We supply smallholders who keep a few cows or goats, often with no electricity in the milking shed.
We need a hand-cranked bench cream separator, which splits warm whole milk into cream and skim milk.

1. Volume: 1,500 machines a year.
2. It separates at least 120 litres of milk an hour at about 38 °C, and leaves no more than 0.2% fat in the skim milk.
3. One filling is at least 9 litres. The user starts and stops the milk by hand, and the feed then stays steady until the filling is nearly used up, without attention.
4. One person turns it at 60 to 70 turns a minute, with a steady force at the hand of no more than 30 N. The user must be able to tell when the speed is right without a watch or electricity.
5. While it is being brought up to speed, a strong arm may press on the handle with 150 N. Nothing may give way.
6. When the user stops turning, the moving machine must not carry the handle round.
7. The user can make the cream thicker or thinner.
8. Cream and skim milk run into separate pails, up to 200 mm tall, that stand on the same bench.
9. It stands at the front edge of a bench top, held by four M8 bolts from below. The bench is drilled to suit. The space in front of the edge is free.
10. It rises no more than 600 mm above the bench top and weighs no more than 18 kg empty.
11. Everything that milk touches comes off for washing with at most one hand tool. After it is put together again, the machine must run as smoothly as before.
12. Milk spilled inside the machine must not get into the lubricant.

## Design

**What the brief comes down to**

I take 65 turns a minute as the working speed and a crank radius of 180 mm. The 150 N arm then gives 150 × 0.18 = 27 N m, which sizes the drive. A full tank weighs about 105 N in milk alone.

**Getting the fat out**

1. *A bowl with discs, not a plain drum.* At 8,340 rpm (874 rad/s), 24 cones at 45 degrees, between radii 18.5 and 41, have a settling area of 2πnω²(r₂³ − r₁³)/3g = 245 m². A plain drum 92 mm across and 50 mm long has about 40 m², so the smallest fat globule it catches is √(245/40) = 2.5 times as large. The discs win, although there are 24 to wash.

2. *Gaps held by pips.* The discs are 0.4 mm stainless with nominal gaps of 0.4 mm. Every second disc has nine pips on each side, 0.044 mm higher than the gap. Upper and lower pips alternate, so the stack is a stiff wave spring. The nut squeezes it by 1.5 mm until the hood's skirt stands on the base.

3. *Two outlets at different radii.* Skim milk passes round the edge of a top disc and leaves at radius 14.5. Cream rises inside and leaves at 11.3, through a hollow M4 screw. Turning the screw inward thickens the cream.

4. *Balance kept by shape.* Pins and a key let the hood, distributor and top disc go back one way only. Each closed bowl is balanced by drilling its base.

**From 65 turns to 8,340**

5. *Two gear steps.* Spur gears of 112 and 12 teeth, then a 55-tooth wheel on a four-start worm, give 9.33 × 13.75 = 128. One wheel on the same worm would need 513 teeth and be 740 mm across.

6. *A steep worm.* The wheel drives the worm, so the lead angle is 30 degrees. With friction of 0.08 the efficiency is tan 25.4° / tan 30° = 82%. One start on the same worm gives 7 degrees and about 36%.

7. *Tooth sizes.* At 27 N m the large gear's teeth carry 27 / 0.056 = 482 N. Over 16 mm of module 1, with the pinion's form factor of about 2.9, that is about 87 MPa at its root. The large gear's own factor is lower.

8. *A soft neck bearing.* In rigid bearings, every 10 g mm of imbalance would shake the body with 7.6 N, 139 times a second. The neck bush therefore sits in a rubber cushion and the foot bush is short, so the spindle can lean and the bowl can find its own centre. I estimate the critical speed at 1,900 rpm, still to be tested. A ball on a hardened pad carries the weight.

**What the hand feels and hears**

9. *A ratchet in the crank's hub.* An 8 mm sprung pin drives on a square face and is pushed in by a ramp when the hand stops. At 27 N m it carries 2,350 N on about 13.5 mm², or 174 MPa.

10. *A bell that stops at speed.* A striker slides along the crank's arm and falls onto a bell near the top of each turn. At radius 180, centrifugal force equals gravity at 70 turns a minute. The fall takes time, so I expect silence from 63 to 66. A speed dial would need a drive of its own.

**Steady milk from an emptying tank**

11. *A float under the tap.* A fixed nozzle at the tap's mouth would see its head fall from 168 to about 25 mm, and its flow to √(25/168) = 39%. Instead, a float throttles the tap and keeps the level about 34 mm above an 8 mm nozzle. That gives 0.82 m/s × 50 mm² = 148 L/h, before entry losses and the gain from the nozzle's length.

12. *The tank beside the bowl.* Over the bowl's axis, with the tap beneath it, the tank would stand about 40 mm higher and cover the tap. It rests on a carrier on an 18 mm post instead. The milk's 7.7 N m and 120 N on the far rim (30 N m) bend the post to about 65 MPa. Merely resting there, the empty tank would tip at an estimated 14 N on the rim, so a knurled nut under the carrier holds it and is undone by hand. The rim lies 87 mm outside the line through two pads and the nut 89 mm inside it, so 120 N on the rim pulls at the middle of the floor with 120 × 87 / 89 − 16 = 101 N. A threaded rod welded straight to the 0.8 mm floor would stress it to an estimated 450 MPa. The 70 mm round end of a 2.5 mm strap, welded between them, brings this down to about 105.

13. *The crank below the bench top.* Crank and bell sweep 75 mm below it, in front of the edge. Raising everything to clear the bench would leave only 3 mm under the height limit.

14. *Covers kept on by the tank.* The bowl coasts after the last turn, and loose covers would let a hand reach it. The tank's strap therefore runs on over the float chamber, 1.5 mm above its rim. Under a pull of 50 N the lid rises an estimated 5 mm at one side, while lid and covers sit 7 to 8 mm deep, so none comes off before the tank does.

**How the pieces are made**

- Body, rear cover and carrier: sand-cast iron, machined and painted. Draft, core prints and stock on the seats. The body's walls are 5 mm but its bosses much thicker, so these need risers or chills.
- Crank and large gear: sand-cast ductile iron. The gear is turned true to its bore, then hobbed.
- Shafts and spindle: 42CrMo4, turned. The worm is chased before hardening and the journals ground after it, so they need stock.
- Worm wheel and bushes: phosphor bronze. Flanges set the depth of the pressed bearings.
- Discs: 36,000 a year justify blanking and pressing tools. Holes are pierced after forming.
- Hood, top disc, tank, covers and float chamber: stainless sheet, spun or drawn, with even walls and rounded bends. Spouts are pressed in halves without undercuts.
- Bowl base: turned stainless. Distributor: aluminium, machined round its bore.
- Tap: brass, with a lapped cone.
- Tank strap: cut from flat stainless sheet, and welded on once the tap is in.
- Grip: turned beech.

**Bought parts**

Metric screws, pins, key, clip, thrust washer, ball, hardened roller as thrust pad, O-rings, a sealing nut for the height screw, and a threaded rod and knurled nut for the tank.

**Order of assembly**

1. Press the main bush, two rear bearings and foot bush into the body.
2. Bring the large gear (113 mm) through the window under the rear cover (125 × 56 mm). Push the main shaft, with its ratchet pin, through it and add the clip.
3. Fit ball, pad, height screw and sealing nut from below.
4. Lower the spindle; add cushion, neck bush, felt, plate and drive pin.
5. Fit worm wheel, pinion shaft, thrust washer and front bearing, then gasket and rear cover.
6. Fit the oil screws, then the crank with its grip and bell.
7. Build and balance the bowl, and set it on the spindle.
8. Stack the skim cover, cream cover, float chamber and float.
9. Clamp the post, add the carrier, set the tank on it, screw on its nut and drop in the tap's plug.

**Check against the brief**

1. 1,500 a year: the processes suit it; not costed.
2. 120 L/h and 0.2% fat: to be tested with milk; estimated feed about 145 L/h.
3. 9 litres: met, 10.4 to the brim, of which 0.19 stays below the tap. Starting and stopping by hand: met, by a quarter turn of the tap. Steady feed: to be tested.
4. 30 N: to be tested; estimate 20 N. Bell: to be tested.
5. 150 N: not shown yet. With the force at the grip's outer end, the axle bends to about 260 MPa where it is 8 mm thick, so it needs at least cold-drawn bar (yield about 375 MPa). The nut's preload and the sharp step from 11 to 8 mm come on top. Both must be worked out before release, and the axle made thicker there if they take it past yield.
6. Handle left behind: to be tested with a dry ratchet.
7. Cream thickness: the screw provides it; its range is to be tested.
8. Pails of 200 mm: met; the lower spout ends 237 mm above the bench.
9. Four M8 threads: met, at 162 × 84 mm.
10. 600 mm and 18 kg: met, 522 mm and 15.8 kg.
11. Washing: met with one pin wrench, which isn't supplied. Smooth running afterwards: to be tested, since discs can go back in three positions.
12. Spilled milk: met by calculation. One 6 mm spill hole would pass about 23 L/h before milk reaches the neck bearing, so the back of the housing has eight at the same height: 8 × 23 = 184 L/h, more than the whole feed.

Trade-offs I accept, and points still open:

- The tank's nut is one more thing to undo for washing.
- The rear gasket is squeezed little in the middle of its long sides. Whether it holds splashed oil there is open: if a leak test fails, the cover needs a screw in the middle of each side.
- The height screw is reached only from under the base.
- The neck bush wants a few drops of oil before each run.
- The spindle isn't stainless.
- The tank's rolled rim stays open underneath, so it has to be brushed out.
- Not accepted, but still open: the bowl has no brake and coasts to rest, where a hand can reach it once the covers are off. The tank keeps them on, but its nut can be undone too soon: the user must wait until the ratchet has been silent for half a minute. It ticks only once in 128 / 6 = 21 turns of the bowl, so the bowl still turns after the last tick, but after that silence at fewer than 45 turns a minute. The machine still needs a brake, or a catch that holds the nut until the bowl stands; neither is in the model yet.

design.py (build123d, millimetres) builds the pieces and their assembly, and ends with product, the parts list, where each made piece names the folder of its shop programs. Its other words: bodies: what moves as one, the first standing still; joins: how the copies of a body hold; joints: a tree, each at 0 in the pose drawn; holds_by: the pair that keeps a setting, or hand, or load; lifts_off: kept on by its weight, or free to be pulled out; stops: copies that meet at the end of a range; couples: gears, screws, belts and cables; followers: pushed along until they touch; springs: their two ends; order: each copy with the way it comes from, and how far; show: about six seconds of the product at work; stands: false if it is held, hung or bolted down; mounted: what a wall, door or bench holds; comes_out: pulls right out; carries: the load of its use; yearly: how many are made in a year; spec: the ratings, loads, sizes and flows of such a product. Part 1 of 2:

FILE: design.py
"""Hand-cranked cream separator, 140 L/h."""
from functools import cache
from math import acos, atan, cos, degrees, pi, radians, sin, sqrt, tan

from build123d import *


# Drive: 112 : 12 spur gears, then a 55-tooth wheel on a 4-start worm; about 128 : 1 in all
MODULE, GEAR_TEETH, PINION_TEETH, SHIFT, BACKLASH = 1, 112, 12, 0.3, 0.08
WORM_MODULE, STARTS, WHEEL_TEETH, LEAD_ANGLE = 1.25, 4, 55, 30
WORM_R = STARTS * WORM_MODULE / sin(radians(LEAD_ANGLE)) / 2
WHEEL_R = WHEEL_TEETH * WORM_MODULE / cos(radians(LEAD_ANGLE)) / 2
LEAD = 2 * pi * WORM_R * tan(radians(LEAD_ANGLE))
WORM_LENGTH, WORM_CUTS = 24, [(22.5, 2.36), (15, 2.28), (27.5, 2.3)]  # the groove's middle, root and tip: flank angle, width at the pitch line
MAIN_X, MAIN_Z, PINION_X = -15, 128, WORM_R + WHEEL_R
MESH = -degrees(acos((PINION_X - MAIN_X) / (MODULE * (GEAR_TEETH + PINION_TEETH) / 2)))
PINION_Z = MAIN_Z + (PINION_X - MAIN_X) * tan(radians(MESH))
CRANK_ANGLE, PINION_ANGLE = MESH - 8.5 * 360 / GEAR_TEETH, MESH
GEAR_RIM, GEAR_HUB, GEAR_WEB = (20, 36), (10, 38), 5  # toward the crank from the spindle
PINION_FACE, WHEEL_FACE, WHEEL_HUB, WHEEL_PIN_AT, THRUST_WASHER = (19, 37), 6, -24, -15, 1.2
GEAR_SEAT, SMALL_PIN, JOURNAL, MAIN_JOURNAL, JOURNAL_LENGTH = 12, 3, 10, 16, 16
KEY, KEY_SUNK, KEY_TOP, CLIP = (22, 4), 2.5, 7.8, (10, 1.2)  # key DIN 6885 and clip DIN 6799
END_PLAY, RUN, TIGHT, STOCK = 0.2, 0.04, 0.04, 2
MAIN_RUN, FOOT_RUN = 0.07, 0.05  # pressing closes these two bushes by 0.02

# Body; the spindle stands on x = y = 0
DRAFT, WALL, CASE_HALF, SLOPE = 1.5, 5, 40.5, 18.5
FOOT = (-73, 141, 58, 11, 3)  # left, right, half width, corner, draft
FOOT_FLARE = [(10, 1), (12.5, 0.96), (14.5, 0.85), (17, 0.58), (19.5, 0.3), (22, 0.13), (26, 0.03), (31, 0)]  # height, share of the foot's overhang
SUMP, CEILING, HOUSING_FLOOR, RIM_Z, RIM_R, RIM_DEPTH = 60, 187, 195, 250, 54, 10
DRUM_R, DRUM_FACE, DRUM_BACK, BOSS_FACE, PANEL, PANEL_Z = 65.5, 48, -24, 70, (54, 28, 6), 37
SEAT_D, CAP_SEAT, CAP_FLANGE, BEARING_DEPTH, BUSH_FLANGE = 22, 18.5, (27, 4), 18, (26, 2)
PINION_BOSS, BACK_FACE = PINION_FACE[1] + THRUST_WASHER + END_PLAY + CAP_SEAT, WHEEL_HUB - END_PLAY - CAP_SEAT
BUSH_FACE, DRUM_INSIDE = BOSS_FACE + 0.3, DRUM_FACE - 6
PAD_X, PAD_Z, COVER_SIZE, COVER_T = 75.5, 127.5, (77, 144), 6
GASKET_T, GASKET_FIT, COVER_HOLE = 2, 1.7, (9.4, 8)  # free and squeezed; drilled and tapped, blind to the oil
WINDOW = (56, 125)  # lets the large gear in
GASKET_SIZE, GASKET_WINDOW = (78, 144, 8), (53, 125, 8)
COVER_SCREWS = [(x, y) for x in (-33, 33) for y in (-60, 60)]
BENCH_HOLES, BENCH_THREAD = [(x, y) for x in (-52, 110) for y in (-42, 42)], 12  # M8, from below
LUG_END, LUG_Z, LUG_HALF, POST_X, POST_D, POST_FOOT, POST_SCREW_Z = 101, (221, 243), 14, 84, 18, 225, 233
NECK_TOP, NECK_SEAT, NECK_POCKET, NECK_HOLE, PLATE_T, NECK_SCREWS_R = 205, 192, 30, 18, 2, 21.5
NECK_D, NECK_BUSH, NECK_SLEEVE, CUSHION, FELT, OIL_GROOVE = 12, (184, 204.5), 17.2, 7, (20, 4), (2, 6.5)
FOOT_BOSS, FOOT_BUSH, FOOT_FLANGE, FOOT_JOURNAL, BALL, BALL_Z, THRUST_PAD = (38, 80), (65.5, 74), 67, 6, 5.5, 66, 10
FOOT_SEAT, FOOT_TIGHT, FOOT_CORE, HEIGHT_THREAD, SEAL_NUT = 9, 0.03, 10.2, 59, 11  # the M12 screw sets the bowl 1 up or down
FILLER_R, FILLER_AT, DRAIN_X, DRAIN_Z, OIL_WAY, SPILL_Z = 64.5, 18, -58, 64, 5, 198.5
LEVEL_X, LEVEL_Z = 10, 82  # oil runs out here when the wheels dip 9 deep

# Crank and freewheel
CRANK_R, HUB_D, HUB_FACE, EYE = 180, 33, 71, (30, 47)
COLLAR_D, RATCHET_DEPTH, NOTCH_R, NOTCHES, STUB_D, STUB_DEPTH = 20, 10, 13, 6, 14, 31
PAWL_D, PAWL_LENGTH, PAWL_AT, PAWL_FLOOR, PAWL_FLAT, PAWL_NOSE, RAMP_R = 8, 11, 4.5, -7, 2, 5, 13
GUIDE_PIN, PAWL_GUIDE, KEEPER, KEEPER_AT, KEEPER_SEAT, KEEPER_GROOVE = (2, 8), 7.6, 4, 20, 13.5, (4.4, 10.4)
GRIP_LENGTH, AXLE_D, BELL_T, BELL_PIN_R = 86, 11, 1, 6.5
SLEEVE_D, SLEEVE, TONGUE, STRIKER_T, STRIKER_R, STRIKER_NOSE = 18, 9.5, (11, 2.4), 2, 13.75, 4

# Bowl; heights from its lower edge, cones at 45 degrees named by r + z
BOWL_Z, BOWL_R, TUBE_D, TUBE_BORE, TUBE_TOP, SOCKET = 205, 46, 18, 14, 96.5, (8, 22)
TAPER_R, TAPER = 5.9, 0.05
FLANGE, LEDGE, HUB, LEDGE_R, PORT_Z, RING_Z = (47.5, 2), 13, (14, 24), 32, 28, 10
TAKE_UP, HOOD_PIN_Z, DOWEL_R, DOWEL_PROUD = 1.5, 5, 35.5, 3  # the nut squeezes the stack by 1.5, until the hood stands on the base's flange
DISCS, DISC_T, DISC_GAP, DISC_R, DISC_FLAT, DISC_CONE = 24, 0.4, 0.4, 41, 18.5, 56.5
DISC_PITCH, PIP_HIGH = (DISC_T + DISC_GAP) * sqrt(2), DISC_GAP + TAKE_UP / DISCS / sqrt(2)
STEM_R, STEM_FLAT, RISER_R, RISER_D, PIPS, PIP_R, PIP_BALL = 14, 11.5, 26, 5, 9, 33, 4
CHANNEL_W, CHANNEL_END, CHANNEL_ROOF = 8, 24, 31
TOP_T, TOP_FLAT, TOP_R, TOP_CONE, RIB_D, RIB_LENGTH = 0.8, 15.5, 43, DISC_CONE + DISCS * DISC_PITCH, 1.5, 39
HOOD_T, HOOD_CONE, HOOD_SEAT, NUT_Z = 1.5, TOP_CONE + (TOP_T + RIB_D) * sqrt(2), 15.5, 90
# The two outlets balance so that cream and skim milk part near the rising holes, with an eighth of the milk as cream
SKIM_WEIR, SKIM_PORT, SKIM_Z, NECK_RING_Z = 14.5, 2, 75, 78.7
CREAM_WEIR, CREAM_BORE, CREAM_Z, CREAM_SCREW = 11.3, 12, 83, (4, 0.5, 2.8)  # radii of the screw's inner end and of the neck's bore; thread, pitch, length

# Milk path
SHEET, SKIM_R, CREAM_R, COVER_RISE, CREST_R = 0.6, 58, 62, 20, 22.5
SKIM_WAY, CREAM_WAY, SPOUT_Z, WELD_GAP, SPIGOT_PLAY = 160, 104, 9, 0.18, 0.1
LID_Z, CHAMBER_R, CHAMBER_TOP = 304, 46, 369  # the tank's strap lies 1.5 above the chamber
FLOAT_R, FLOAT_PIPS, FLOAT_HALF, FLOAT_T, NOZZLE_HEAD = 42, 44.7, 11, 0.5, 4.5
TANK_X, TANK_Z, TANK_T, TANK_FOOT, TAP_Z = 157, 373, 0.8, 113, 383
TAP_TOP, TAP_MOUTH, TAP_BORE, PLUG_R, PLUG_TAPER, PLUG_END = 11, -30, 9, 8.3, 1 / 14, -7.5
PLUG_BORE, PLUG_DEPTH, PLUG_HEAD, MOUTH_BORE = 10, 12.3, 6.6, 11
STOP_WAY, STOP_R, LEVER_Z, LEVER_TILT = 30, 10.6, 16.5, 8
SOCKET_X, SOCKET_Z, POST_TOP, FORK, SIDE_ARM = 95, 337, 361, 37, 72
STRAP_W, STRAP_T, STRAP_EYE, TANK_STUD, TANK_NUT, TANK_NUT_Z = 50, 2.5, 70, 35, (24, 10), -24  # the nut's seat, from the tank's floor
POST_BEND, POST_RADIUS, POST_LEG = 15, 54, 33


def face(points):
    """A flat outline; a third number rounds that corner."""
    with BuildSketch() as sketch:
        Polygon(*[p[:2] for p in points], align=None)
        for p in points:
            if len(p) > 2:
                fillet(sketch.vertices().sort_by_distance((*p[:2], 0))[0], p[2])
    flat = sketch.face()
    return flat if flat.normal_at().Z > 0 else -flat


def beside(points, t):
    """The line that runs t to the right of a line of points."""
    out = []
    for k, p in enumerate(points):
        ways = [(Vector(b[:2]) - Vector(a[:2])).normalized() for a, b in zip(points, points[1:])][max(k - 1, 0):k + 1]
        a, b = ways[0], ways[-1]
        q = Vector(p[:2]) + Vector(a.Y + b.Y, -a.X - b.X) * (t / (1 + a.dot(b)))
        out.append((q.X, q.Y, *[r + (t if a.cross(b).Z > 0 else -t) for r in p[2:]]))
    return out


def turned(points):
    """A solid of revolution about z from (r, z) points."""
    with BuildPart() as solid:
        with BuildSketch(Plane.XZ):
            add(face(points))
        revolve(axis=Axis.Z)
    return solid.part


def spun(points, t):
    """A round shell of sheet, t thick to the right of (r, z) points."""
    return turned(points + beside(points, t)[::-1])


def ring(bore, d, z0, z1, edge=0.0, mouth=0.0):
    corners = [(d / 2 - edge, z0), (d / 2, z0 + edge), (d / 2, z1 - edge), (d / 2 - edge, z1)] if edge else [(d / 2, z0), (d / 2, z1)]
    return turned([(bore / 2, z0), *corners, *([(bore / 2 + mouth, z1), (bore / 2, z1 - mouth)] if mouth else [(bore / 2, z1)])])


def dowel(d, length):
    return ring(0, d, 0, length, d / 10)


def drilled(d, depth, thread=None, deep=0):
    """A blind hole down from z = 0, with the drill's point and its tapped or reamed part."""
    mouth = [(thread / 2, 0), (thread / 2, -deep), (d / 2, -deep)] if thread else [(d / 2, 0)]
    return turned([(0, 0), *mouth, (d / 2, -depth), (0, -depth - 0.3 * d)])


def facing(x, z, angle=0, out=0):
    """A place on a level shaft: local z points to the crank's side, local x is raised by angle."""
    return Pos(x, -out, z) * Rot(90, 0, 0) * Rot(0, 0, angle)


def radial(angle, r, z):
    """A place on a round piece whose local z points outward."""
    return Rot(0, 0, angle) * Pos(r, 0, z) * Rot(0, 90, 0)


def teeth(count, module, shift=0, helix=0):
    """The outline of an involute gear, with a tooth on +x."""
    r = count * module / cos(radians(helix)) / 2
    angle = atan(tan(radians(20)) / cos(radians(helix)))
    base, root, tip = r * cos(angle), r + (shift - 1.25) * module, r + (shift + 1) * module
    half = (pi / 2 + 2 * shift * tan(radians(20))) / count - BACKLASH / 2 / r + tan(angle) - angle
    radii = [root + (tip - root) * k / 5 for k in range(6)]
    flank = [(s, half - tan(a := acos(min(base / s, 1))) + a) for s in radii]
    with BuildSketch() as sketch:
        with BuildLine():
            for k in range(count):
                def at(s, a):
                    return s * cos(a + 2 * pi * k / count), s * sin(a + 2 * pi * k / count)
                Spline([at(s, -a) for s, a in flank])
                ThreePointArc(at(tip, -flank[-1][1]), at(tip, 0), at(*flank[-1]))
                Spline([at(s, a) for s, a in flank[::-1]])
                ThreePointArc(at(*flank[0]), at(root, pi / count), at(root, 2 * pi / count - flank[0][1]))
        make_face()
    return sketch.face()


def drafted(points, half):
    """A cast shape from an (x, z) outline on the parting y = 0."""
    with BuildPart() as solid:
        extrude(Plane.XZ * face(points), half, dir=(0, -1, 0), taper=DRAFT)
        mirror(about=Plane.XZ)
    return solid.part


def case(z, inset=0, flare=0):
    """The gear case's section at height z, flared toward the foot's; its ends are drafted from the parting."""
    own = (-51 + z * 0.045 + inset, PAD_X - 1.7 - (z - PAD_Z) * tan(radians(SLOPE)) - 2.4 * inset, CASE_HALF - inset, 5, DRAFT)
    left, right, half, corner, draft = (a + (b - a) * sqrt(flare) if k == 4 else a + (b - a) * flare for k, (a, b) in enumerate(zip(own, FOOT)))
    e = half * tan(radians(draft))
    return Pos(0, 0, z) * face([(left - e, 0), (left, -half, corner), (right, -half, corner), (right + e, 0), (right, half, corner), (left, half, corner)])


PAD = Location(Plane((PAD_X, 0, PAD_Z), (0, 1, 0), (cos(radians(SLOPE)), 0, sin(radians(SLOPE)))))
MAIN, PINION = facing(MAIN_X, MAIN_Z, CRANK_ANGLE), facing(PINION_X, PINION_Z, PINION_ANGLE)
SHAFTS = [facing(MAIN_X, MAIN_Z), facing(PINION_X, PINION_Z)]
FILLER, DRAIN = MAIN * radial(180, FILLER_R, FILLER_AT), radial(180, -DRAIN_X, DRAIN_Z)
LEVEL = facing(LEVEL_X, LEVEL_Z, out=BACK_FACE) * Rot(180, 0, 0)
POST_SCREW, SPILLS = radial(0, LUG_END, POST_SCREW_Z), [radial(way, 58, SPILL_Z) for way in range(45, 151, 15)]
NECK_SCREWS = PolarLocations(NECK_SCREWS_R, 3).locations


@cache
def body_outside():
    """The casting's outer shape, with stock on the faces that are machined."""
    w, h = (v / 2 for v in COVER_SIZE)
    with BuildPart() as pad:
        with BuildSketch(Plane(PAD).offset(-6)):
            add(face([(0, -h - 1), (w, -h, 8), (w, h, 8), (0, h + 1), (-w, h, 8), (-w, -h, 8)]))
        extrude(amount=10)
        with BuildSketch(Plane(PAD * Rot(90, 0, 0))):
            add(face([(-w, -6), (w, -6), (w, STOCK), (0, STOCK + 1), (-w, STOCK)]))
        extrude(amount=h + 2, both=True, mode=Mode.INTERSECT)
    drum = turned([(0, DRUM_BACK), (DRUM_R - 0.6, DRUM_BACK, 6), (DRUM_R, 0), (DRUM_R - 1.3, DRUM_FACE, 5), (40, DRUM_FACE + 4, 120),
                   (19.5, DRUM_FACE + 5, 3), (18, BOSS_FACE + STOCK), (0, BOSS_FACE + STOCK)])
    with BuildPart() as panel:
        with BuildSketch(Plane.XY.offset(DRUM_FACE - 2)), Locations((0, PANEL_Z)):
            RectangleRounded(*PANEL)
        extrude(amount=10, taper=5)
        add(Pos(0, 0, 0.8) * drum, mode=Mode.INTERSECT)
    with BuildPart() as body:
        # Foot and tapered gear case
        loft([case(-5, flare=1), case(FOOT_FLARE[0][0], flare=1)], ruled=True)
        loft([case(z, flare=flare) for z, flare in FOOT_FLARE])
        loft([case(FOOT_FLARE[-1][0]), case(216)], ruled=True)
        # Bulged bowl housing and the post's lug
        add(turned([(0, 184), (36, 184, 30), (64.5, 210, 26), (67.5, 235, 24), (62, RIM_Z), (61, RIM_Z + 5), (0, RIM_Z + 5)]))
        fillet(body.edges(Select.NEW), 8)
        add(drafted([(56, LUG_Z[0]), (LUG_END, LUG_Z[0], 3), (LUG_END, LUG_Z[1], 2), (56, LUG_Z[1])], LUG_HALF))
        fillet(body.edges(Select.NEW), 2)
        # Gear drum with the crank's boss and a raised panel, the pinion's lobe, and the bosses behind
        add(SHAFTS[0] * drum)
        fillet(body.edges(Select.NEW), 3)
        add(SHAFTS[0] * panel.part)
        with Locations(SHAFTS[1]):
            add(turned([(0, 30), (21, 30), (19.5, DRUM_FACE + 1, 4), (14.5, DRUM_FACE + 2.5, 2), (14, PINION_BOSS + STOCK), (0, PINION_BOSS + STOCK)]))
        fillet(body.edges(Select.NEW), 1.5)
        with Locations(*SHAFTS):
            add(turned([(0, -30), (17, -30), (16, BACK_FACE - STOCK), (0, BACK_FACE - STOCK)]))
        with Locations(LEVEL):
            add(turned([(0, -5), (7.5, -5), (7, STOCK), (0, STOCK)]))
        # Pad of the rear cover, and the drain's boss
        add(pad.part)
        with Locations(DRAIN):
            add(turned([(0, STOCK + 0.3), (6, STOCK), (6.5, -12), (0, -12)]))
        add(drafted([(-90, -4), (160, -4), (160, RIM_Z + 4), (-90, RIM_Z + 4)], 75), mode=Mode.INTERSECT)
    return body.part


def level_edges(room, z):
    """The edges round a room's floor or ceiling, without the parting's ridge."""
    return room.edges().filter_by_position(Axis.Z, z - 2, z + 2).filter_by(lambda edge: abs(edge.center().Y) > 1)


@cache
def body_rooms():
    """The cores with their prints: gear case, bowl housing and the hollow under the sump."""
    low, high = (PAD_Z + way * WINDOW[1] / 2 * cos(radians(SLOPE)) for way in (-1, 1))
    with BuildPart() as gears:
        loft([case(SUMP, WALL), case(CEILING + 6, WALL)], ruled=True)
        add(drafted([(-60, SUMP + 0.5), (130, SUMP + 0.5), (130, CEILING + 0.5), (-60, CEILING + 0.5)], CASE_HALF), mode=Mode.INTERSECT)
        fillet(level_edges(gears, SUMP), 3)
        fillet(level_edges(gears, CEILING), 3)
        add(drafted([(40, low), (120, low), (120, high), (20, high), (20, 120)], WINDOW[0] / 2))
        with Locations(SHAFTS[0]):
            add(turned([(0, DRUM_BACK + WALL), (DRUM_R - WALL - 0.5, DRUM_BACK + WALL, 3), (DRUM_R - WALL, 0),
                        (DRUM_R - WALL - 1, DRUM_INSIDE, 3), (0, DRUM_INSIDE)]))
        with Locations(*SHAFTS):
            add(turned([(0, -40), (17, -40), (16, -27, 1.5), (0, -27)]), mode=Mode.SUBTRACT)
        with Locations(FILLER):
            add(turned([(0, -6.5), (5.5, -6.5, 1), (6, 0), (0, 0)]), mode=Mode.SUBTRACT)
        add(turned([(0, SUMP - 2), (10, SUMP - 2), (9, FOOT_BOSS[1], 2), (0, FOOT_BOSS[1])]), mode=Mode.SUBTRACT)
    housing = turned([(27, NECK_TOP + 2), (28, HOUSING_FLOOR, 3), (40, HOUSING_FLOOR, 8), (59, 212.5, 20), (61.5, 233, 12), (RIM_R - 2, 242),
                      (RIM_R - 2, RIM_Z + 26), (0, RIM_Z + 28), (0, NECK_TOP + 2)])
    with BuildPart() as skirt:
        loft([case(-30, WALL), case(SUMP, WALL)], ruled=True)
        add(drafted([(-60, -25), (130, -25), (130, SUMP - WALL), (-60, SUMP - WALL)], CASE_HALF), mode=Mode.INTERSECT)
        fillet(level_edges(skirt, SUMP - WALL), 3)
        add(turned([(0, FOOT_BOSS[0] - STOCK), (13, FOOT_BOSS[0] - STOCK), (14, SUMP), (0, SUMP)]), mode=Mode.SUBTRACT)
    return gears.part, housing, skirt.part

def make_body():
    with BuildPart() as body:
        add(body_outside())
        add(body_rooms(), mode=Mode.SUBTRACT)
        # Machined faces: foot, rim, bosses, pad, and the seat of the lock nut
        add(ring(0, 400, 0, RIM_Z), mode=Mode.INTERSECT)
        with Locations(SHAFTS[0]):
            add(ring(0, 50, BOSS_FACE, BOSS_FACE + 5), mode=Mode.SUBTRACT)
            add(ring(0, BUSH_FLANGE[0] + 0.4, BUSH_FACE - BUSH_FLANGE[1], BOSS_FACE), mode=Mode.SUBTRACT)
        with Locations(SHAFTS[1]):
            add(ring(0, 32, PINION_BOSS, PINION_BOSS + 5), mode=Mode.SUBTRACT)
        with Locations(*SHAFTS, facing(LEVEL_X, LEVEL_Z)):
            add(ring(0, 36, BACK_FACE - 5, BACK_FACE), mode=Mode.SUBTRACT)
        with BuildSketch(Plane(PAD)):
            Rectangle(90, COVER_SIZE[1] + 4)
        extrude(amount=5, mode=Mode.SUBTRACT)
        add(ring(0, 32, FOOT_BOSS[0] - 9, FOOT_BOSS[0]), mode=Mode.SUBTRACT)
        # Bore for the skim cover's hoop, and the neck bearing's pocket
        add(ring(0, 2 * RIM_R, RIM_Z - RIM_DEPTH, RIM_Z), mode=Mode.SUBTRACT)
        add(turned([(0, CEILING - 2), (NECK_HOLE / 2, CEILING - 2), (NECK_HOLE / 2, NECK_SEAT), (NECK_POCKET / 2, NECK_SEAT),
                    (NECK_POCKET / 2, NECK_TOP), (29, NECK_TOP), (29, NECK_TOP + 3), (0, NECK_TOP + 3)]), mode=Mode.SUBTRACT)
        with Locations(*[Pos(0, 0, NECK_TOP) * p for p in NECK_SCREWS]):
            add(drilled(3.3, 12, 4, 9.5), mode=Mode.SUBTRACT)
        # Bearing seats
        with Locations(*SHAFTS):
            Cylinder(SEAT_D / 2, 2 * BOSS_FACE + 2, mode=Mode.SUBTRACT)
        # M12 height screw, the foot bush's shoulder, and the way from the sump to the ball
        add(turned([(0, FOOT_BOSS[0]), (6, FOOT_BOSS[0]), (6, HEIGHT_THREAD), (FOOT_CORE / 2, HEIGHT_THREAD), (FOOT_CORE / 2, FOOT_FLANGE),
                    (FOOT_SEAT / 2, FOOT_FLANGE), (FOOT_SEAT / 2, 85), (0, 85)]), mode=Mode.SUBTRACT)
        add(radial(180, 0, DRAIN_Z) * ring(0, OIL_WAY, 0, 20), mode=Mode.SUBTRACT)
        # Post's hole and tapped holes
        with Locations((POST_X, 0)):
            add(ring(0, POST_D + 0.2, POST_FOOT, RIM_Z), mode=Mode.SUBTRACT)
        with Locations(POST_SCREW):
            Cylinder(3, 24, mode=Mode.SUBTRACT)
        with Locations(FILLER, DRAIN, LEVEL):
            Cylinder(3, 2 * 17, mode=Mode.SUBTRACT)
            add(ring(0, 14, 0, 4), mode=Mode.SUBTRACT)
        with Locations(*SPILLS):
            Cylinder(3, 44, mode=Mode.SUBTRACT)  # the eight let spilled milk out faster than the feed brings it
        with Locations(*[PAD * Pos(p) for p in COVER_SCREWS]):
            add(drilled(4.2, COVER_HOLE[0], 5, COVER_HOLE[1]), mode=Mode.SUBTRACT)
        with Locations(*[Pos(p) * Rot(180, 0, 0) for p in BENCH_HOLES]):
            add(drilled(6.8, BENCH_THREAD + 3, 8, BENCH_THREAD), mode=Mode.SUBTRACT)
    return body.part


BLISTER = Pos(0, (PAD.inverse() * PINION).position.Y)  # over the worm wheel


def blister_room():
    return BLISTER * turned([(0, -15), (26.5, -15), (27.5, -STOCK), (10, 8, 25), (0, 8)])


def rear_cover_casting():
    with BuildPart() as cover:
        with BuildSketch(Plane.XY.offset(-STOCK)):
            RectangleRounded(*COVER_SIZE, 8)
        extrude(amount=STOCK + COVER_T, taper=3)
        fillet(cover.edges().group_by(Axis.Z)[-1], 2)
        with Locations(BLISTER):
            add(turned([(0, 1), (33, 1), (12, 13, 30), (0, 13)]))
    return cover.part

def make_rear_cover():
    with BuildPart() as cover:
        add(rear_cover_casting())
        add(blister_room(), mode=Mode.SUBTRACT)
        split(bisect_by=Plane.XY)
        with Locations(*COVER_SCREWS):
            Hole(2.75)
    return cover.part


def make_gasket():
    with BuildPart() as gasket:
        with BuildSketch():
            RectangleRounded(*GASKET_SIZE)
            RectangleRounded(*GASKET_WINDOW, mode=Mode.SUBTRACT)
            with Locations(*COVER_SCREWS):
                Circle(2.75, mode=Mode.SUBTRACT)
        extrude(amount=GASKET_T)
    return gasket.part


def make_bearing(stock=0.0):
    r, out, top = (SEAT_D + TIGHT) / 2 + stock, CAP_FLANGE[0] / 2, CAP_SEAT + CAP_FLANGE[1]
    with BuildPart() as cap:
        add(turned([(0, 0), (r - 1, 0), (r, 1), (r, CAP_SEAT), (out - 1.2, CAP_SEAT), (out - 1.2, CAP_SEAT + 1), (out, CAP_SEAT + 1), (out, top, 1),
                    (5.5, top), (4.5, top + 1), (0, top + 1)]))
        with Locations(Rot(180, 0, 0)):
            add(drilled(JOURNAL, BEARING_DEPTH), mode=Mode.SUBTRACT)
    return cap.part


def make_main_bush(stock=0.0):
    bore, r, out, seat, end = MAIN_JOURNAL / 2, (SEAT_D + TIGHT) / 2 + stock, BUSH_FLANGE[0] / 2, BUSH_FACE - BUSH_FLANGE[1], GEAR_HUB[1] + END_PLAY
    return turned([(bore + 0.5, end), (r - 0.5, end), (r, end + 0.5), (r, seat), (out, seat), (out, BUSH_FACE), (bore, BUSH_FACE), (bore, end + 0.5)])


def make_foot_bush(stock=0.0):
    """Short, so that the spindle can lean with the neck bearing."""
    bore, r, out, (low, top) = FOOT_JOURNAL / 2, (FOOT_SEAT + FOOT_TIGHT) / 2 + stock, FOOT_CORE / 2 - 0.1, FOOT_BUSH
    return turned([(bore, low), (out, low), (out, FOOT_FLANGE), (r, FOOT_FLANGE), (r, top - 0.5), (r - 0.5, top), (bore + 0.5, top), (bore, top - 0.5)])


def neck_bush_blank():
    (low, top), r, (cup, deep), head = NECK_BUSH, NECK_SLEEVE / 2, FELT, NECK_SEAT + CUSHION
    return turned([(NECK_D / 2, low), (r - 0.5, low), (r, low + 0.5), (r, head), (cup / 2 + 2, head), (cup / 2 + 2, top), (cup / 2, top),
                   (cup / 2, top - deep), (NECK_D / 2, top - deep)])


def make_neck_bush():
    """A felt in its cup is oiled before each run, and feeds the groove in its bore."""
    with BuildPart() as bush:
        add(neck_bush_blank())
        with BuildSketch(Plane.XY.offset(NECK_BUSH[0])):
            Rectangle(*OIL_GROOVE[::-1], align=(Align.MIN, Align.CENTER))
        extrude(amount=NECK_BUSH[1] - NECK_BUSH[0], mode=Mode.SUBTRACT)
    return bush.part


def make_neck_cushion():
    """45 Shore, about 130 N/mm sideways: the bowl passes its critical speed near 1900 turns a minute and then runs true."""
    r, out = NECK_SLEEVE / 2 - 0.15, NECK_POCKET / 2 + 0.15
    return turned([(r, 1), (out - 2.5, 0), (out, 0), (out, CUSHION - 1), (r + 2.5, CUSHION), (r, CUSHION)])


def make_neck_felt():
    return ring(NECK_D, FELT[0], 0, FELT[1])


def make_neck_plate():
    with BuildPart() as plate:
        with BuildSketch():
            Circle(27)
            Circle(8.5, mode=Mode.SUBTRACT)  # bares the felt to the oil can
            with Locations(*NECK_SCREWS):
                Circle(2.25, mode=Mode.SUBTRACT)
        extrude(amount=PLATE_T)
    return plate.part


KEY_AT, CLIP_AT, COLLAR_FACE = sum(GEAR_HUB) / 2, GEAR_HUB[0] - CLIP[1], HUB_FACE + RATCHET_DEPTH - END_PLAY
TAIL = WHEEL_HUB - END_PLAY - JOURNAL_LENGTH
PAWL_GUIDE_PIN = Pos(PAWL_GUIDE, PAWL_FLAT + GUIDE_PIN[0] / 2 + 0.05, COLLAR_FACE)


def main_shaft_blank():
    r, groove, clip = (MAIN_JOURNAL - MAIN_RUN) / 2, HUB_FACE + KEEPER_AT, CLIP[0] / 2
    wide, deep = (v / 2 for v in KEEPER_GROOVE)
    tail, stub, seat, end = (JOURNAL - RUN) / 2, (STUB_D - RUN) / 2, (GEAR_SEAT - 0.02) / 2, HUB_FACE + STUB_DEPTH - 1
    return turned([(0, TAIL), (tail - 0.5, TAIL), (tail, TAIL + 0.5), (tail, CLIP_AT - 4), (seat, CLIP_AT - 3), (seat, CLIP_AT - 0.1), (clip, CLIP_AT - 0.1),
                   (clip, GEAR_HUB[0]), (seat, GEAR_HUB[0]), (seat, GEAR_HUB[1]), (r, GEAR_HUB[1]), (r, BUSH_FACE), (COLLAR_D / 2, BUSH_FACE), (COLLAR_D / 2, COLLAR_FACE),
                   (stub, COLLAR_FACE), (stub, groove - wide), (deep, groove - wide), (deep, groove + wide), (stub, groove + wide),
                   (stub, end - 0.5), (stub - 0.5, end), (0, end)])


def make_key():
    with BuildPart() as key:
        with BuildSketch(Plane.YZ.offset(GEAR_SEAT / 2 - KEY_SUNK)), Locations((0, KEY_AT)):
            SlotOverall(*KEY, rotation=90)
        extrude(amount=KEY[1])
    return key.part


def make_main_shaft():
    with BuildPart() as shaft:
        add(main_shaft_blank())
        add(make_key(), mode=Mode.SUBTRACT)
        with Locations(radial(0, 0, HUB_FACE + PAWL_AT)):
            add(ring(0, PAWL_D, PAWL_FLOOR, COLLAR_D), mode=Mode.SUBTRACT)
        with Locations(PAWL_GUIDE_PIN):
            add(drilled(GUIDE_PIN[0], GUIDE_PIN[1] + 0.6), mode=Mode.SUBTRACT)
    return shaft.part


def wheel_casting(tip, rim, hub, hub_r, web):
    """Rim, web and hub of a gear wheel as cast, with stock."""
    (a, b), (c, d), (e, f), r = (rim[0] - STOCK, rim[1] + STOCK), hub, web, tip - 9
    return turned([(0, c - STOCK), (hub_r, c - STOCK), (hub_r + 0.7, e, 3), (r - 1.5, e, 3), (r, a), (tip + STOCK, a), (tip + STOCK + 0.3, (e + f) / 2),
                   (tip + STOCK, b), (r, b), (r - 1.5, f, 3), (hub_r + 1, f, 3), (hub_r, d + STOCK), (0, d + STOCK)])


def wheel_blank(tip, rim, hub, bore):
    """What the lathe leaves of it."""
    (a, b), (c, d), r = rim, hub, bore / 2
    front = [(22, b), (22, d)] if d > b else []
    return turned([(r, c), (22, c), (22, a), (tip, a), (tip, b), *front, (r + 0.5, d), (r, d - 0.5)])


GEAR_BLANK = (MODULE * (GEAR_TEETH / 2 + 1 - SHIFT), GEAR_RIM, GEAR_HUB)  # tip radius, rim, hub
WHEEL_BLANK = (WHEEL_R + WORM_MODULE, (-WHEEL_FACE, WHEEL_FACE), (WHEEL_HUB, WHEEL_FACE))


def gear_casting():
    return wheel_casting(*GEAR_BLANK, 13, [(sum(GEAR_RIM) + side * GEAR_WEB) / 2 for side in (-1, 1)])


def worm_wheel_casting():
    return wheel_casting(*WHEEL_BLANK, 10, (-3.5, 3.5))


def make_gear():
    with BuildPart() as gear:
        add(gear_casting())
        add(wheel_blank(*GEAR_BLANK, GEAR_SEAT), mode=Mode.INTERSECT)
        extrude(teeth(GEAR_TEETH, MODULE, -SHIFT), 50, dir=(0, 0, 1), mode=Mode.INTERSECT)
        with BuildSketch():
            Rectangle(KEY_TOP, KEY[1], align=(Align.MIN, Align.CENTER))
        extrude(amount=GEAR_HUB[1], mode=Mode.SUBTRACT)
    return gear.part


def pinion_blank(stock=0.0):
    r, tip, (a, b) = (JOURNAL - RUN) / 2 + stock, MODULE * (PINION_TEETH / 2 + 1 + SHIFT), PINION_FACE
    end = PINION_BOSS - CAP_SEAT + JOURNAL_LENGTH
    return turned([(0, TAIL), (r - 0.5, TAIL), (r, TAIL + 0.5), (r, a), (tip, a), (tip, b), (r, b), (r, end - 0.5), (r - 0.5, end), (0, end)])


def make_pinion_shaft():
    with BuildPart() as shaft:
        add(pinion_blank())
        extrude(Pos(0, 0, -50) * teeth(PINION_TEETH, MODULE, SHIFT), 110, dir=(0, 0, 1), mode=Mode.INTERSECT)
        with Locations(radial(0, 0, WHEEL_PIN_AT)):
            Hole(SMALL_PIN / 2)
    return shaft.part


def make_worm_wheel():
    twist = degrees(WHEEL_FACE * tan(radians(LEAD_ANGLE)) / WHEEL_R)
    outline = Rot(0, 0, -twist) * teeth(WHEEL_TEETH, WORM_MODULE, helix=LEAD_ANGLE)
    with BuildPart() as wheel:
        add(Pos(0, 0, -WHEEL_FACE) * Solid.extrude_linear_with_rotation(outline, (0, 0, 0), (0, 0, 2 * WHEEL_FACE), 2 * twist))
        Cylinder(36, 2 * WHEEL_FACE, mode=Mode.SUBTRACT)
        add(worm_wheel_casting() & wheel_blank(36, *WHEEL_BLANK[1:], JOURNAL))
        with Locations(radial(0, 0, WHEEL_PIN_AT)):
            Cylinder(SMALL_PIN / 2, 30, mode=Mode.SUBTRACT)
    return wheel.part


WORM_TIP, WORM_ROOT = WORM_R + WORM_MODULE, WORM_R - 1.25 * WORM_MODULE
CENTRE = 2.5  # the ball sits in the foot's centre hole
WORM_NECK, SPINDLE_COLLAR = 3.3, NECK_BUSH[0] - 2  # the collar keeps it in when the bowl is lifted
DRIVE_PIN_Z = BOWL_Z + SOCKET[0] + 1.8


def spindle_blank(worm=WORM_TIP, stock=0.0):
    foot, neck, a, b = (FOOT_JOURNAL - FOOT_RUN) / 2 + stock, (NECK_D - RUN) / 2 + stock, PINION_Z - WORM_LENGTH / 2, PINION_Z + WORM_LENGTH / 2
    end, head, top, r = BALL_Z + sqrt(BALL ** 2 - CENTRE ** 2) / 2, BOWL_Z + SOCKET[0], BOWL_Z + SOCKET[1] - 1, TAPER_R + stock
    return turned([(0, end + CENTRE / 2), (CENTRE / 2, end), (foot - 0.5, end), (foot, end + 0.5), (foot, FOOT_BUSH[1] + 3),
                   (WORM_NECK, FOOT_BUSH[1] + 4), (WORM_NECK, a), (worm, a), (worm, b), (WORM_NECK, b), (WORM_NECK, b + 8, 2), (6, b + 12),
                   (6, SPINDLE_COLLAR - 5), (7, SPINDLE_COLLAR - 3), (7, SPINDLE_COLLAR), (neck, SPINDLE_COLLAR),
                   (neck, head - 1), (r, head), (r - TAPER * (top - head), top), (0, top)])


def worm_groove(r, cut):
    """Half the width of one cut of the worm's groove at radius r."""
    flank, gap = cut
    return gap / 2 + (r - WORM_R) * tan(radians(flank))


def make_spindle():
    """Worm spindle with a 1 : 10 head; its flanks are convex, to roll with the wheel's involute teeth."""
    def at(r, side, start):
        half = LEAD / STARTS / 2 - max(worm_groove(r, cut) for cut in WORM_CUTS)
        a = 2 * pi * (side * half / LEAD + start / STARTS - WORM_LENGTH / 2 / LEAD)
        return r * cos(a), r * sin(a)
    radii = [WORM_ROOT + (WORM_TIP - WORM_ROOT) * k / 5 for k in range(6)]
    with BuildLine() as thread:
        for k in range(STARTS):
            Spline([at(r, -1, k) for r in radii])
            ThreePointArc(at(WORM_TIP, -1, k), at(WORM_TIP, 0, k), at(WORM_TIP, 1, k))
            Spline([at(r, 1, k) for r in radii[::-1]])
            ThreePointArc(at(WORM_ROOT, 1, k), at(WORM_ROOT, 0, k + 0.5), at(WORM_ROOT, -1, k + 1))
    with BuildPart() as spindle:
        add(spindle_blank(WORM_NECK + 0.05))
        with Locations(radial(0, 0, DRIVE_PIN_Z)):
            Hole(SMALL_PIN / 2)
        with Locations((0, 0, PINION_Z - WORM_LENGTH / 2)):
            add(Solid.extrude_linear_with_rotation(Face(thread.wire()), (0, 0, 0), (0, 0, WORM_LENGTH), 360 * WORM_LENGTH / LEAD))
    return spindle.part


def crank_casting(stock=0.0):
    """Hub, arm and eye; the arm lies along x and z points to the hand."""
    arm = [(0, 21.5, 12.5, 10.5), (25, 25, 12.5, 10.5), (60, 29, 12, 9.5), (100, 33, 11.5, 9), (140, 36, 11, 8), (CRANK_R - 2, 38.5, 9, 6.5)]  # x, z, half width, half depth
    with BuildPart() as crank:
        add(turned([(0, -1.3 * stock), (HUB_D / 2, -stock), (HUB_D / 2, 10, 40), (13, 34, 10), (0, 34.5)]))
        with Locations((CRANK_R, 0)):
            add(turned([(0, EYE[0] - 1.3 * stock), (10.5, EYE[0] - stock), (10.5, EYE[1] + stock), (0, EYE[1] + 1.3 * stock)]))
        for x, z, wide, deep in arm:
            with BuildSketch(Plane.YZ.offset(x)), Locations((0, z)):
                Ellipse(wide, deep)
        loft()
    return crank.part


def ratchet():
    """The notches in the crank's hub: a ramp, which the pin rides even when dry, deepens evenly to a square driving face."""
    r, w, end = COLLAR_D / 2 + 0.2, PAWL_FLAT + 0.1, radians(15 - 360 / NOTCHES)
    with BuildSketch() as pocket:
        Circle(r)
        with PolarLocations(0, NOTCHES):
            add(face([(0, w), (0, -4), (r * cos(end), r * sin(end)), (NOTCH_R - 2.3, -5.4, RAMP_R), (NOTCH_R + 2.5, w, 1.6)]))
    return pocket.face()


def make_crank():
    with BuildPart() as crank:
        add(crank_casting())
        extrude(ratchet(), RATCHET_DEPTH, dir=(0, 0, 1), mode=Mode.SUBTRACT)
        with Locations(Rot(180, 0, 0)):
            add([ring(0, STUB_D - 0.5, -STUB_DEPTH, 0), ring(0, STUB_D, 0.6 - STUB_DEPTH, 0)], mode=Mode.SUBTRACT)
        with Locations(radial(-90, KEEPER_SEAT, KEEPER_AT)):
            Cylinder(KEEPER / 2, 24, mode=Mode.SUBTRACT)
            add(ring(0, 8, 0, 4), mode=Mode.SUBTRACT)
        with Locations((CRANK_R, 0)):
            Hole(4.1)
        with Locations(Pos(CRANK_R + BELL_PIN_R, 0, EYE[0]) * Rot(180, 0, 0)):
            add(drilled(GUIDE_PIN[0], BELL_PIN_DEPTH + 0.6), mode=Mode.SUBTRACT)
    return crank.part


PAWL_SHOULDER = PAWL_GUIDE - GUIDE_PIN[0] / 2 - NOTCH_R + PAWL_LENGTH


def pawl_blank(stock=0.0):
    r = (PAWL_D - RUN) / 2 + stock
    with BuildPart() as pin:
        Cylinder(r, PAWL_LENGTH, align=(Align.CENTER, Align.CENTER, Align.MIN))
        add(turned([(0, 0), (PAWL_NOSE, 0), (PAWL_NOSE, PAWL_LENGTH, PAWL_NOSE - 0.2), (0, PAWL_LENGTH)]), mode=Mode.INTERSECT)
    return pin.part


def make_pawl():
    """It drives with its flat; a pin beside the flat keeps it square and captive."""
    with BuildPart() as pin:
        add(pawl_blank())
        with Locations((0, PAWL_FLAT, PAWL_SHOULDER)):
            Box(PAWL_D, PAWL_D, PAWL_LENGTH, align=(Align.CENTER, Align.MIN, Align.MIN), mode=Mode.SUBTRACT)
    return pin.part


def make_pawl_spring():
    return ring(5.8, 7, 0, NOTCH_R - PAWL_LENGTH - PAWL_FLOOR)


def make_grip():
    r, end = AXLE_D / 2 + 0.5, GRIP_LENGTH
    with BuildPart() as grip:
        with BuildSketch(Plane.XZ):
            with BuildLine():
                Polyline((9, end), (r, end), (r, 0), (9, 0))
                RadiusArc((9, 0), (11.5, 3), -3.2)
                RadiusArc((11.5, 3), (11, 18), -60)
                RadiusArc((11, 18), (11, 68), -330)
                RadiusArc((11, 68), (12, end - 3), 120)
                RadiusArc((12, end - 3), (9, end), -3.1)
            make_face()
        revolve(axis=Axis.Z)
    return grip.part


AXLE_END = EYE[0] - EYE[1] - BELL_T - SLEEVE - 12.5
AXLE_SLOT = (1.5, 1.6)  # a screwdriver holds it while the nut is tightened


def grip_axle_blank():
    head = GRIP_LENGTH + 1
    return turned([(0, AXLE_END), (3.2, AXLE_END), (4, AXLE_END + 0.8), (4, 0), (AXLE_D / 2, 0), (AXLE_D / 2, head), (9, head), (9, head + 1.5, 1), (4, head + 3, 12), (0, head + 3)])


def make_grip_axle():
    with BuildPart() as axle:
        add(grip_axle_blank())
        with BuildSketch(Plane.XY.offset(AXLE_END)):
            Rectangle(10, AXLE_SLOT[0])
        extrude(amount=AXLE_SLOT[1], mode=Mode.SUBTRACT)
    return axle.part


BELL = [(4.1, BELL_T), (9, BELL_T, 8), (20.5, 7, 14), (22, 17)]  # inside


BELL_PIN_DEPTH, BELL_PIN_HOLE = 4, GUIDE_PIN[0] + 0.2  # the pin sets the sleeve's tongue along the crank's arm
STRIKER_Z, STRIKER_FALL = BELL_T + SLEEVE - (TONGUE[1] + STRIKER_T) / 2, 9.8


def make_bell():
    with BuildPart() as bell:
        add(spun(BELL, BELL_T))
        with Locations((BELL_PIN_R, 0)):
            Hole(BELL_PIN_HOLE / 2)
    return bell.part


def bell_sleeve_blank():
    return turned([(4.1, 0), (SLEEVE_D / 2 - 1.5, 0), (SLEEVE_D / 2, 1), (SLEEVE_D / 2, SLEEVE), (4.1, SLEEVE)])


def make_bell_sleeve():
    """Clamps the bell; the striker slides on its tongue."""
    with BuildPart() as sleeve:
        add(bell_sleeve_blank())
        with BuildSketch(Plane.XY.offset(SLEEVE)):
            Circle(SLEEVE_D)
            with Locations((SLEEVE_D / 2, 0)):
                SlotCenterToCenter(SLEEVE_D, TONGUE[0], mode=Mode.SUBTRACT)
        extrude(amount=-TONGUE[1], mode=Mode.SUBTRACT)
        with Locations(Pos(BELL_PIN_R, 0) * Rot(180, 0, 0)):
            add(drilled(BELL_PIN_HOLE, BELL_PIN_DEPTH), mode=Mode.SUBTRACT)
    return sleeve.part

def make_striker():
    """At the top of each turn it falls along the arm onto the bell; from 63 to 66 turns a minute on, it is flung back before it gets there."""
    with BuildPart() as striker:
        with BuildSketch() as outline:
            with Locations((STRIKER_R - STRIKER_NOSE - TONGUE[0] / 2, 0)):
                Circle(STRIKER_R)
            with Locations((STRIKER_R + 0.2, 0)):
                SlotCenterToCenter(2 * STRIKER_R, TONGUE[0] + 0.4, mode=Mode.SUBTRACT)
            fillet(outline.vertices().group_by(Axis.X)[-1], 0.6)
        extrude(amount=STRIKER_T)
    return striker.part


RING_GROOVE = (3.6, 87)  # width and root, for an O-ring 86 x 3
NOTCH = (20, SMALL_PIN + 0.2, 4.2)  # for the spindle's pin
PORTS = [radial(way, TUBE_D / 2, PORT_Z) for way in (0, 120, 240)]
# Two pins let hood and distributor go on one way only, so that the bowl keeps its balance
BASE_R, DOWEL, DOWEL_SEAT = BOWL_R - 0.05, (SMALL_PIN, 8), SMALL_PIN - 0.02  # tight, so that the spinning bowl can't throw them
HOOD_PIN, HOOD_PIN_SUNK, DISTRIBUTOR_PIN = radial(0, BASE_R, HOOD_PIN_Z), 6.7, Pos(-DOWEL_R, 0, LEDGE)
BALANCE_HOLE, BALANCE_SIZE = Pos(-42.5, 0) * Rot(180, 0, 0), (4, 1)  # each closed bowl is spun, and drilled in this face to G6.3


def bowl_base_blank():
    """The flange gives the fingers a hold when the hood is drawn off."""
    r, t, (a, b), (out, high) = BASE_R, TUBE_D / 2, SOCKET, FLANGE
    w, root = (v / 2 for v in RING_GROOVE)
    groove = [(r, RING_Z - w), (root, RING_Z - w), (root, RING_Z + w), (r, RING_Z + w)]
    return turned([(0, b), (TAPER_R - TAPER * (b - a), b), (TAPER_R, a), (28, a), (37, 0), (out - 0.5, 0), (out, 0.5), (out, high), (r, high), *groove,
                   (r, LEDGE - 0.5), (r - 0.5, LEDGE), (LEDGE_R, LEDGE), HUB, (t, HUB[1]), (t, TUBE_TOP - 1), (t - 1, TUBE_TOP), (TUBE_BORE / 2, TUBE_TOP),
                   (TUBE_BORE / 2, PORT_Z - 3.5), (0, PORT_Z - 3.5)])


def make_bowl_base():
    with BuildPart() as base:
        add(bowl_base_blank())
        with Locations(*PORTS):
            Cylinder(3, 9, mode=Mode.SUBTRACT)
        with BuildSketch(Plane.XY.offset(SOCKET[0])):
            SlotCenterToCenter(*NOTCH[:2])
        extrude(amount=NOTCH[2], mode=Mode.SUBTRACT)
        add(HOOD_PIN * drilled(DOWEL_SEAT, HOOD_PIN_SUNK + 0.6), mode=Mode.SUBTRACT)
        add(DISTRIBUTOR_PIN * drilled(DOWEL_SEAT, DOWEL[1] - DOWEL_PROUD + 0.6), mode=Mode.SUBTRACT)
        add(BALANCE_HOLE * drilled(*BALANCE_SIZE), mode=Mode.SUBTRACT)
    return base.part


STEM_FOOT, TOP_Z = DISC_CONE - DISC_FLAT, TOP_CONE - TOP_FLAT
STEM_TOP, STEM_SLOT = TOP_Z - TAKE_UP - 0.5, (8, 4.5)  # the stem ends short, so the nut bears on the discs; its slot keys the top disc
RISERS = PolarLocations(RISER_R, 3).locations
DISC_HOLES = [place * Pos(0, 0, DISC_FLAT - RISER_R) * Rot(0, 45, 0) for place in RISERS]
DOWEL_HOLE = (SMALL_PIN + 0.2, DOWEL_PROUD + 0.5)


def distributor_blank():
    bore, (hub, high) = TUBE_D / 2 + 0.05, HUB
    return turned([(LEDGE_R + 0.5, LEDGE), (DISC_R + 0.5, LEDGE), (DISC_R + 0.5, DISC_CONE - DISC_R - 0.5), (DISC_FLAT, STEM_FOOT, 2), (STEM_R, STEM_FOOT),
                   (STEM_R, STEM_TOP - 0.5), (STEM_R - 0.5, STEM_TOP), (bore, STEM_TOP), (bore, high + 0.3), (hub, high + 0.3)])


def make_distributor():
    """It lies close on the base; three channels bring the milk from the ports up to the bowl's speed."""
    with BuildPart() as distributor:
        add(distributor_blank())
        with BuildSketch(Plane.XY.offset(STEM_FOOT)), PolarLocations(STEM_FLAT + 3, 3):
            Rectangle(6, 24)
        extrude(amount=40, mode=Mode.SUBTRACT)
        with BuildSketch(Plane.XY.offset(STEM_TOP)), Locations((-STEM_R, 0)):
            Rectangle(STEM_R, STEM_SLOT[0])
        extrude(amount=-STEM_SLOT[1], mode=Mode.SUBTRACT)
        with BuildSketch(), PolarLocations(CHANNEL_END / 2, 3):
            SlotCenterToCenter(CHANNEL_END, CHANNEL_W)
        extrude(amount=CHANNEL_ROOF, mode=Mode.SUBTRACT)
        with PolarLocations(CHANNEL_END, 3):
            Hole(CHANNEL_W / 2)
        add(DISTRIBUTOR_PIN * ring(0, DOWEL_HOLE[0], 0, DOWEL_HOLE[1]), mode=Mode.SUBTRACT)
    return distributor.part

def disc_line(r0=0, r1=DISC_R):
    """A disc's underside, from its flat top at z = 0."""
    return [(r1, DISC_FLAT - r1), (DISC_FLAT, 0, 2), (r0, 0)]


def disc_eye():
    """Three flats key the disc; the cream rises in the corners."""
    with BuildSketch() as eye:
        Circle(STEM_R + 2)
        with PolarLocations(STEM_FLAT + 0.15 + 5, 3):
            Rectangle(10, 30, mode=Mode.SUBTRACT)
    return eye.face()


def pips(side, inset=0.0):
    """Balls that raise a ring of pips above (1) or below (-1) a disc; the two rings alternate, so the stack is a stiff wave spring."""
    high = DISC_T / 2 + side * (DISC_T / 2 + PIP_HIGH - PIP_BALL)
    return [Rot(0, 0, 360 / PIPS * (k + side / 4)) * Pos(PIP_R, 0, DISC_FLAT - PIP_R) * Rot(0, 45, 0) * Pos(0, 0, high) * Rot(90, 0, 0) * Rot(0, 0, -90 * side) * Sphere(PIP_BALL - inset, mode=Mode.PRIVATE)
            for k in range(PIPS)]


def disc_tools(dimpled):
    """What lies under a disc and what lies over it."""
    low, far = disc_line(r1=DISC_R + 8), DISC_R + 14
    high = beside(low, DISC_T)
    under = turned([*low, (0, -36), (low[0][0], -36)])
    over = turned([*high, (0, 8), (far, 8), (far, high[0][1])])
    if dimpled:
        return under + pips(1, DISC_T) - pips(-1), over - pips(1) + pips(-1, DISC_T)
    return under, over


def make_disc(dimpled=False):
    with BuildPart() as disc:
        add(ring(0, 2 * DISC_R, -30, 2))
        add(disc_tools(dimpled), mode=Mode.SUBTRACT)
        extrude(disc_eye(), 3, both=True, mode=Mode.SUBTRACT)
        with Locations(*DISC_HOLES):
            Cylinder(RISER_D / 2, 3, mode=Mode.SUBTRACT)
    return disc.part


NECK_FOOT, NECK_SPIGOT, NECK_LUG, NECK_GROOVE = TOP_Z + TOP_T, 12.8, (STEM_SLOT[0] - 0.2, 5), (2, 26.6)  # groove for an O-ring 26 x 1.5
TOP_DISC = [(TOP_R, TOP_CONE - TOP_R), (TOP_FLAT, TOP_Z, 2), (NECK_SPIGOT + 0.05, TOP_Z)]  # underside
RIBS = [Rot(0, 0, way) * Pos(TOP_R - 1.2, 0, HOOD_CONE - RIB_D / sqrt(2) - TOP_R + 1.2) * Rot(0, -45, 0) for way in (90, 210, 330)]
CROWN = NUT_Z - HOOD_T


def make_top_disc():
    return spun(TOP_DISC, TOP_T)


def make_rib():
    """Holds the skim milk to the bowl's speed on its way in, and passes the hood's force to the pips below."""
    return ring(0, RIB_D, 0, RIB_LENGTH)


def cream_neck_blank():
    """Welded to the top disc; the cream rises inside it, the skim milk outside."""
    waist, head, low, dam, top = NECK_SPIGOT + 0.6, SKIM_WEIR - 0.1, TOP_Z - NECK_LUG[1], CREAM_Z + 2.8, CROWN - 0.7
    w, root = (v / 2 for v in NECK_GROOVE)
    groove = [(head, NECK_RING_Z - w), (root, NECK_RING_Z - w), (root, NECK_RING_Z + w), (head, NECK_RING_Z + w)]
    return turned([(CREAM_BORE, low), (NECK_SPIGOT, low), (NECK_SPIGOT, NECK_FOOT), (waist, NECK_FOOT), (waist, SKIM_Z + 0.8), (head, SKIM_Z + 1.8), *groove,
                   (head, top - 2), (head - 2, top), (TUBE_D / 2 + 0.4, top), (TUBE_D / 2 + 0.4, dam), (CREAM_BORE, dam)])


def make_cream_neck():
    with BuildPart() as neck:
        add(cream_neck_blank())
        with BuildSketch(Plane.XY.offset(TOP_Z)):
            Circle(STEM_R)
            Rectangle(STEM_R, NECK_LUG[0], align=(Align.MAX, Align.CENTER), mode=Mode.SUBTRACT)
        extrude(amount=-NECK_LUG[1], mode=Mode.SUBTRACT)
        with Locations(radial(0, SKIM_WEIR, CREAM_Z)):
            Cylinder(CREAM_SCREW[0] / 2, 8, mode=Mode.SUBTRACT)
    return neck.part


def cream_screw_blank():
    return ring(0, CREAM_SCREW[0], 0, CREAM_SCREW[2], 0.3)


def make_cream_screw():
    """M4 x 0.5, hollow for a 2 key; turned inward it thickens the cream."""
    with BuildPart() as screw:
        add(cream_screw_blank())
        with BuildSketch():
            RegularPolygon(1, 6, major_radius=False)
        extrude(amount=CREAM_SCREW[2], mode=Mode.SUBTRACT)
    return screw.part


HOOD_R, HOOD_NECK, SKIRT_Z = BOWL_R - 0.3, SKIM_WEIR - 0.2, FLANGE[1]
HOOD = [(HOOD_R, SKIRT_Z), (HOOD_R, HOOD_CONE - HOOD_R, 5), (HOOD_NECK, HOOD_CONE - HOOD_NECK, 4.2), (HOOD_NECK, CROWN, 2), (TUBE_D / 2 + 0.05, CROWN)]  # inside
SKIM_PORTS = [radial(way, HOOD_NECK + HOOD_T, SKIM_Z) for way in (30, 150, 270)]
CREAM_WINDOW, WINDOW_D, HOOD_SLOT = radial(0, HOOD_NECK + HOOD_T, CREAM_Z), 4.6, SMALL_PIN + 0.2
NECK_BORED = CREAM_Z + 3


def hood_blank():
    """Its skirt is bored to the base, with a lead-in for the ring, and its neck to the cream neck."""
    return spun(HOOD, HOOD_T) - turned([(0, SKIRT_Z), (BOWL_R + 0.5, SKIRT_Z), (BOWL_R, SKIRT_Z + 1.5), (BOWL_R, HOOD_SEAT), (HOOD_R - 0.2, HOOD_SEAT + 0.5),
                                        (SKIM_WEIR, HOOD_SEAT + 0.5), (SKIM_WEIR, NECK_BORED), (HOOD_NECK - 0.3, NECK_BORED + 0.5), (0, NECK_BORED + 0.5)])


def make_hood():
    with BuildPart() as hood:
        add(hood_blank())
        with Locations(*SKIM_PORTS):
            Cylinder(SKIM_PORT / 2, 6, mode=Mode.SUBTRACT)
        with Locations(CREAM_WINDOW):
            Cylinder(WINDOW_D / 2, 6, mode=Mode.SUBTRACT)
        with BuildSketch(Plane.YZ.offset(HOOD_R - 1)), Locations((0, SKIRT_Z)):
            SlotCenterToCenter(2 * (HOOD_PIN_Z + TAKE_UP - SKIRT_Z), HOOD_SLOT, rotation=90)
        extrude(amount=4, mode=Mode.SUBTRACT)
    return hood.part


NUT_SIZE, NUT_HOLES = (32, 6), [(12.5, 0), (-12.5, 0)]


def make_bowl_nut():
    with BuildPart() as nut:  # M18 x 1.5, whose four turns outlast the thin tube, with holes for a pin wrench
        add(ring(TUBE_D, NUT_SIZE[0], 0, NUT_SIZE[1], 0.5))
        with Locations(*NUT_HOLES):
            Hole(1.5)
    return nut.part
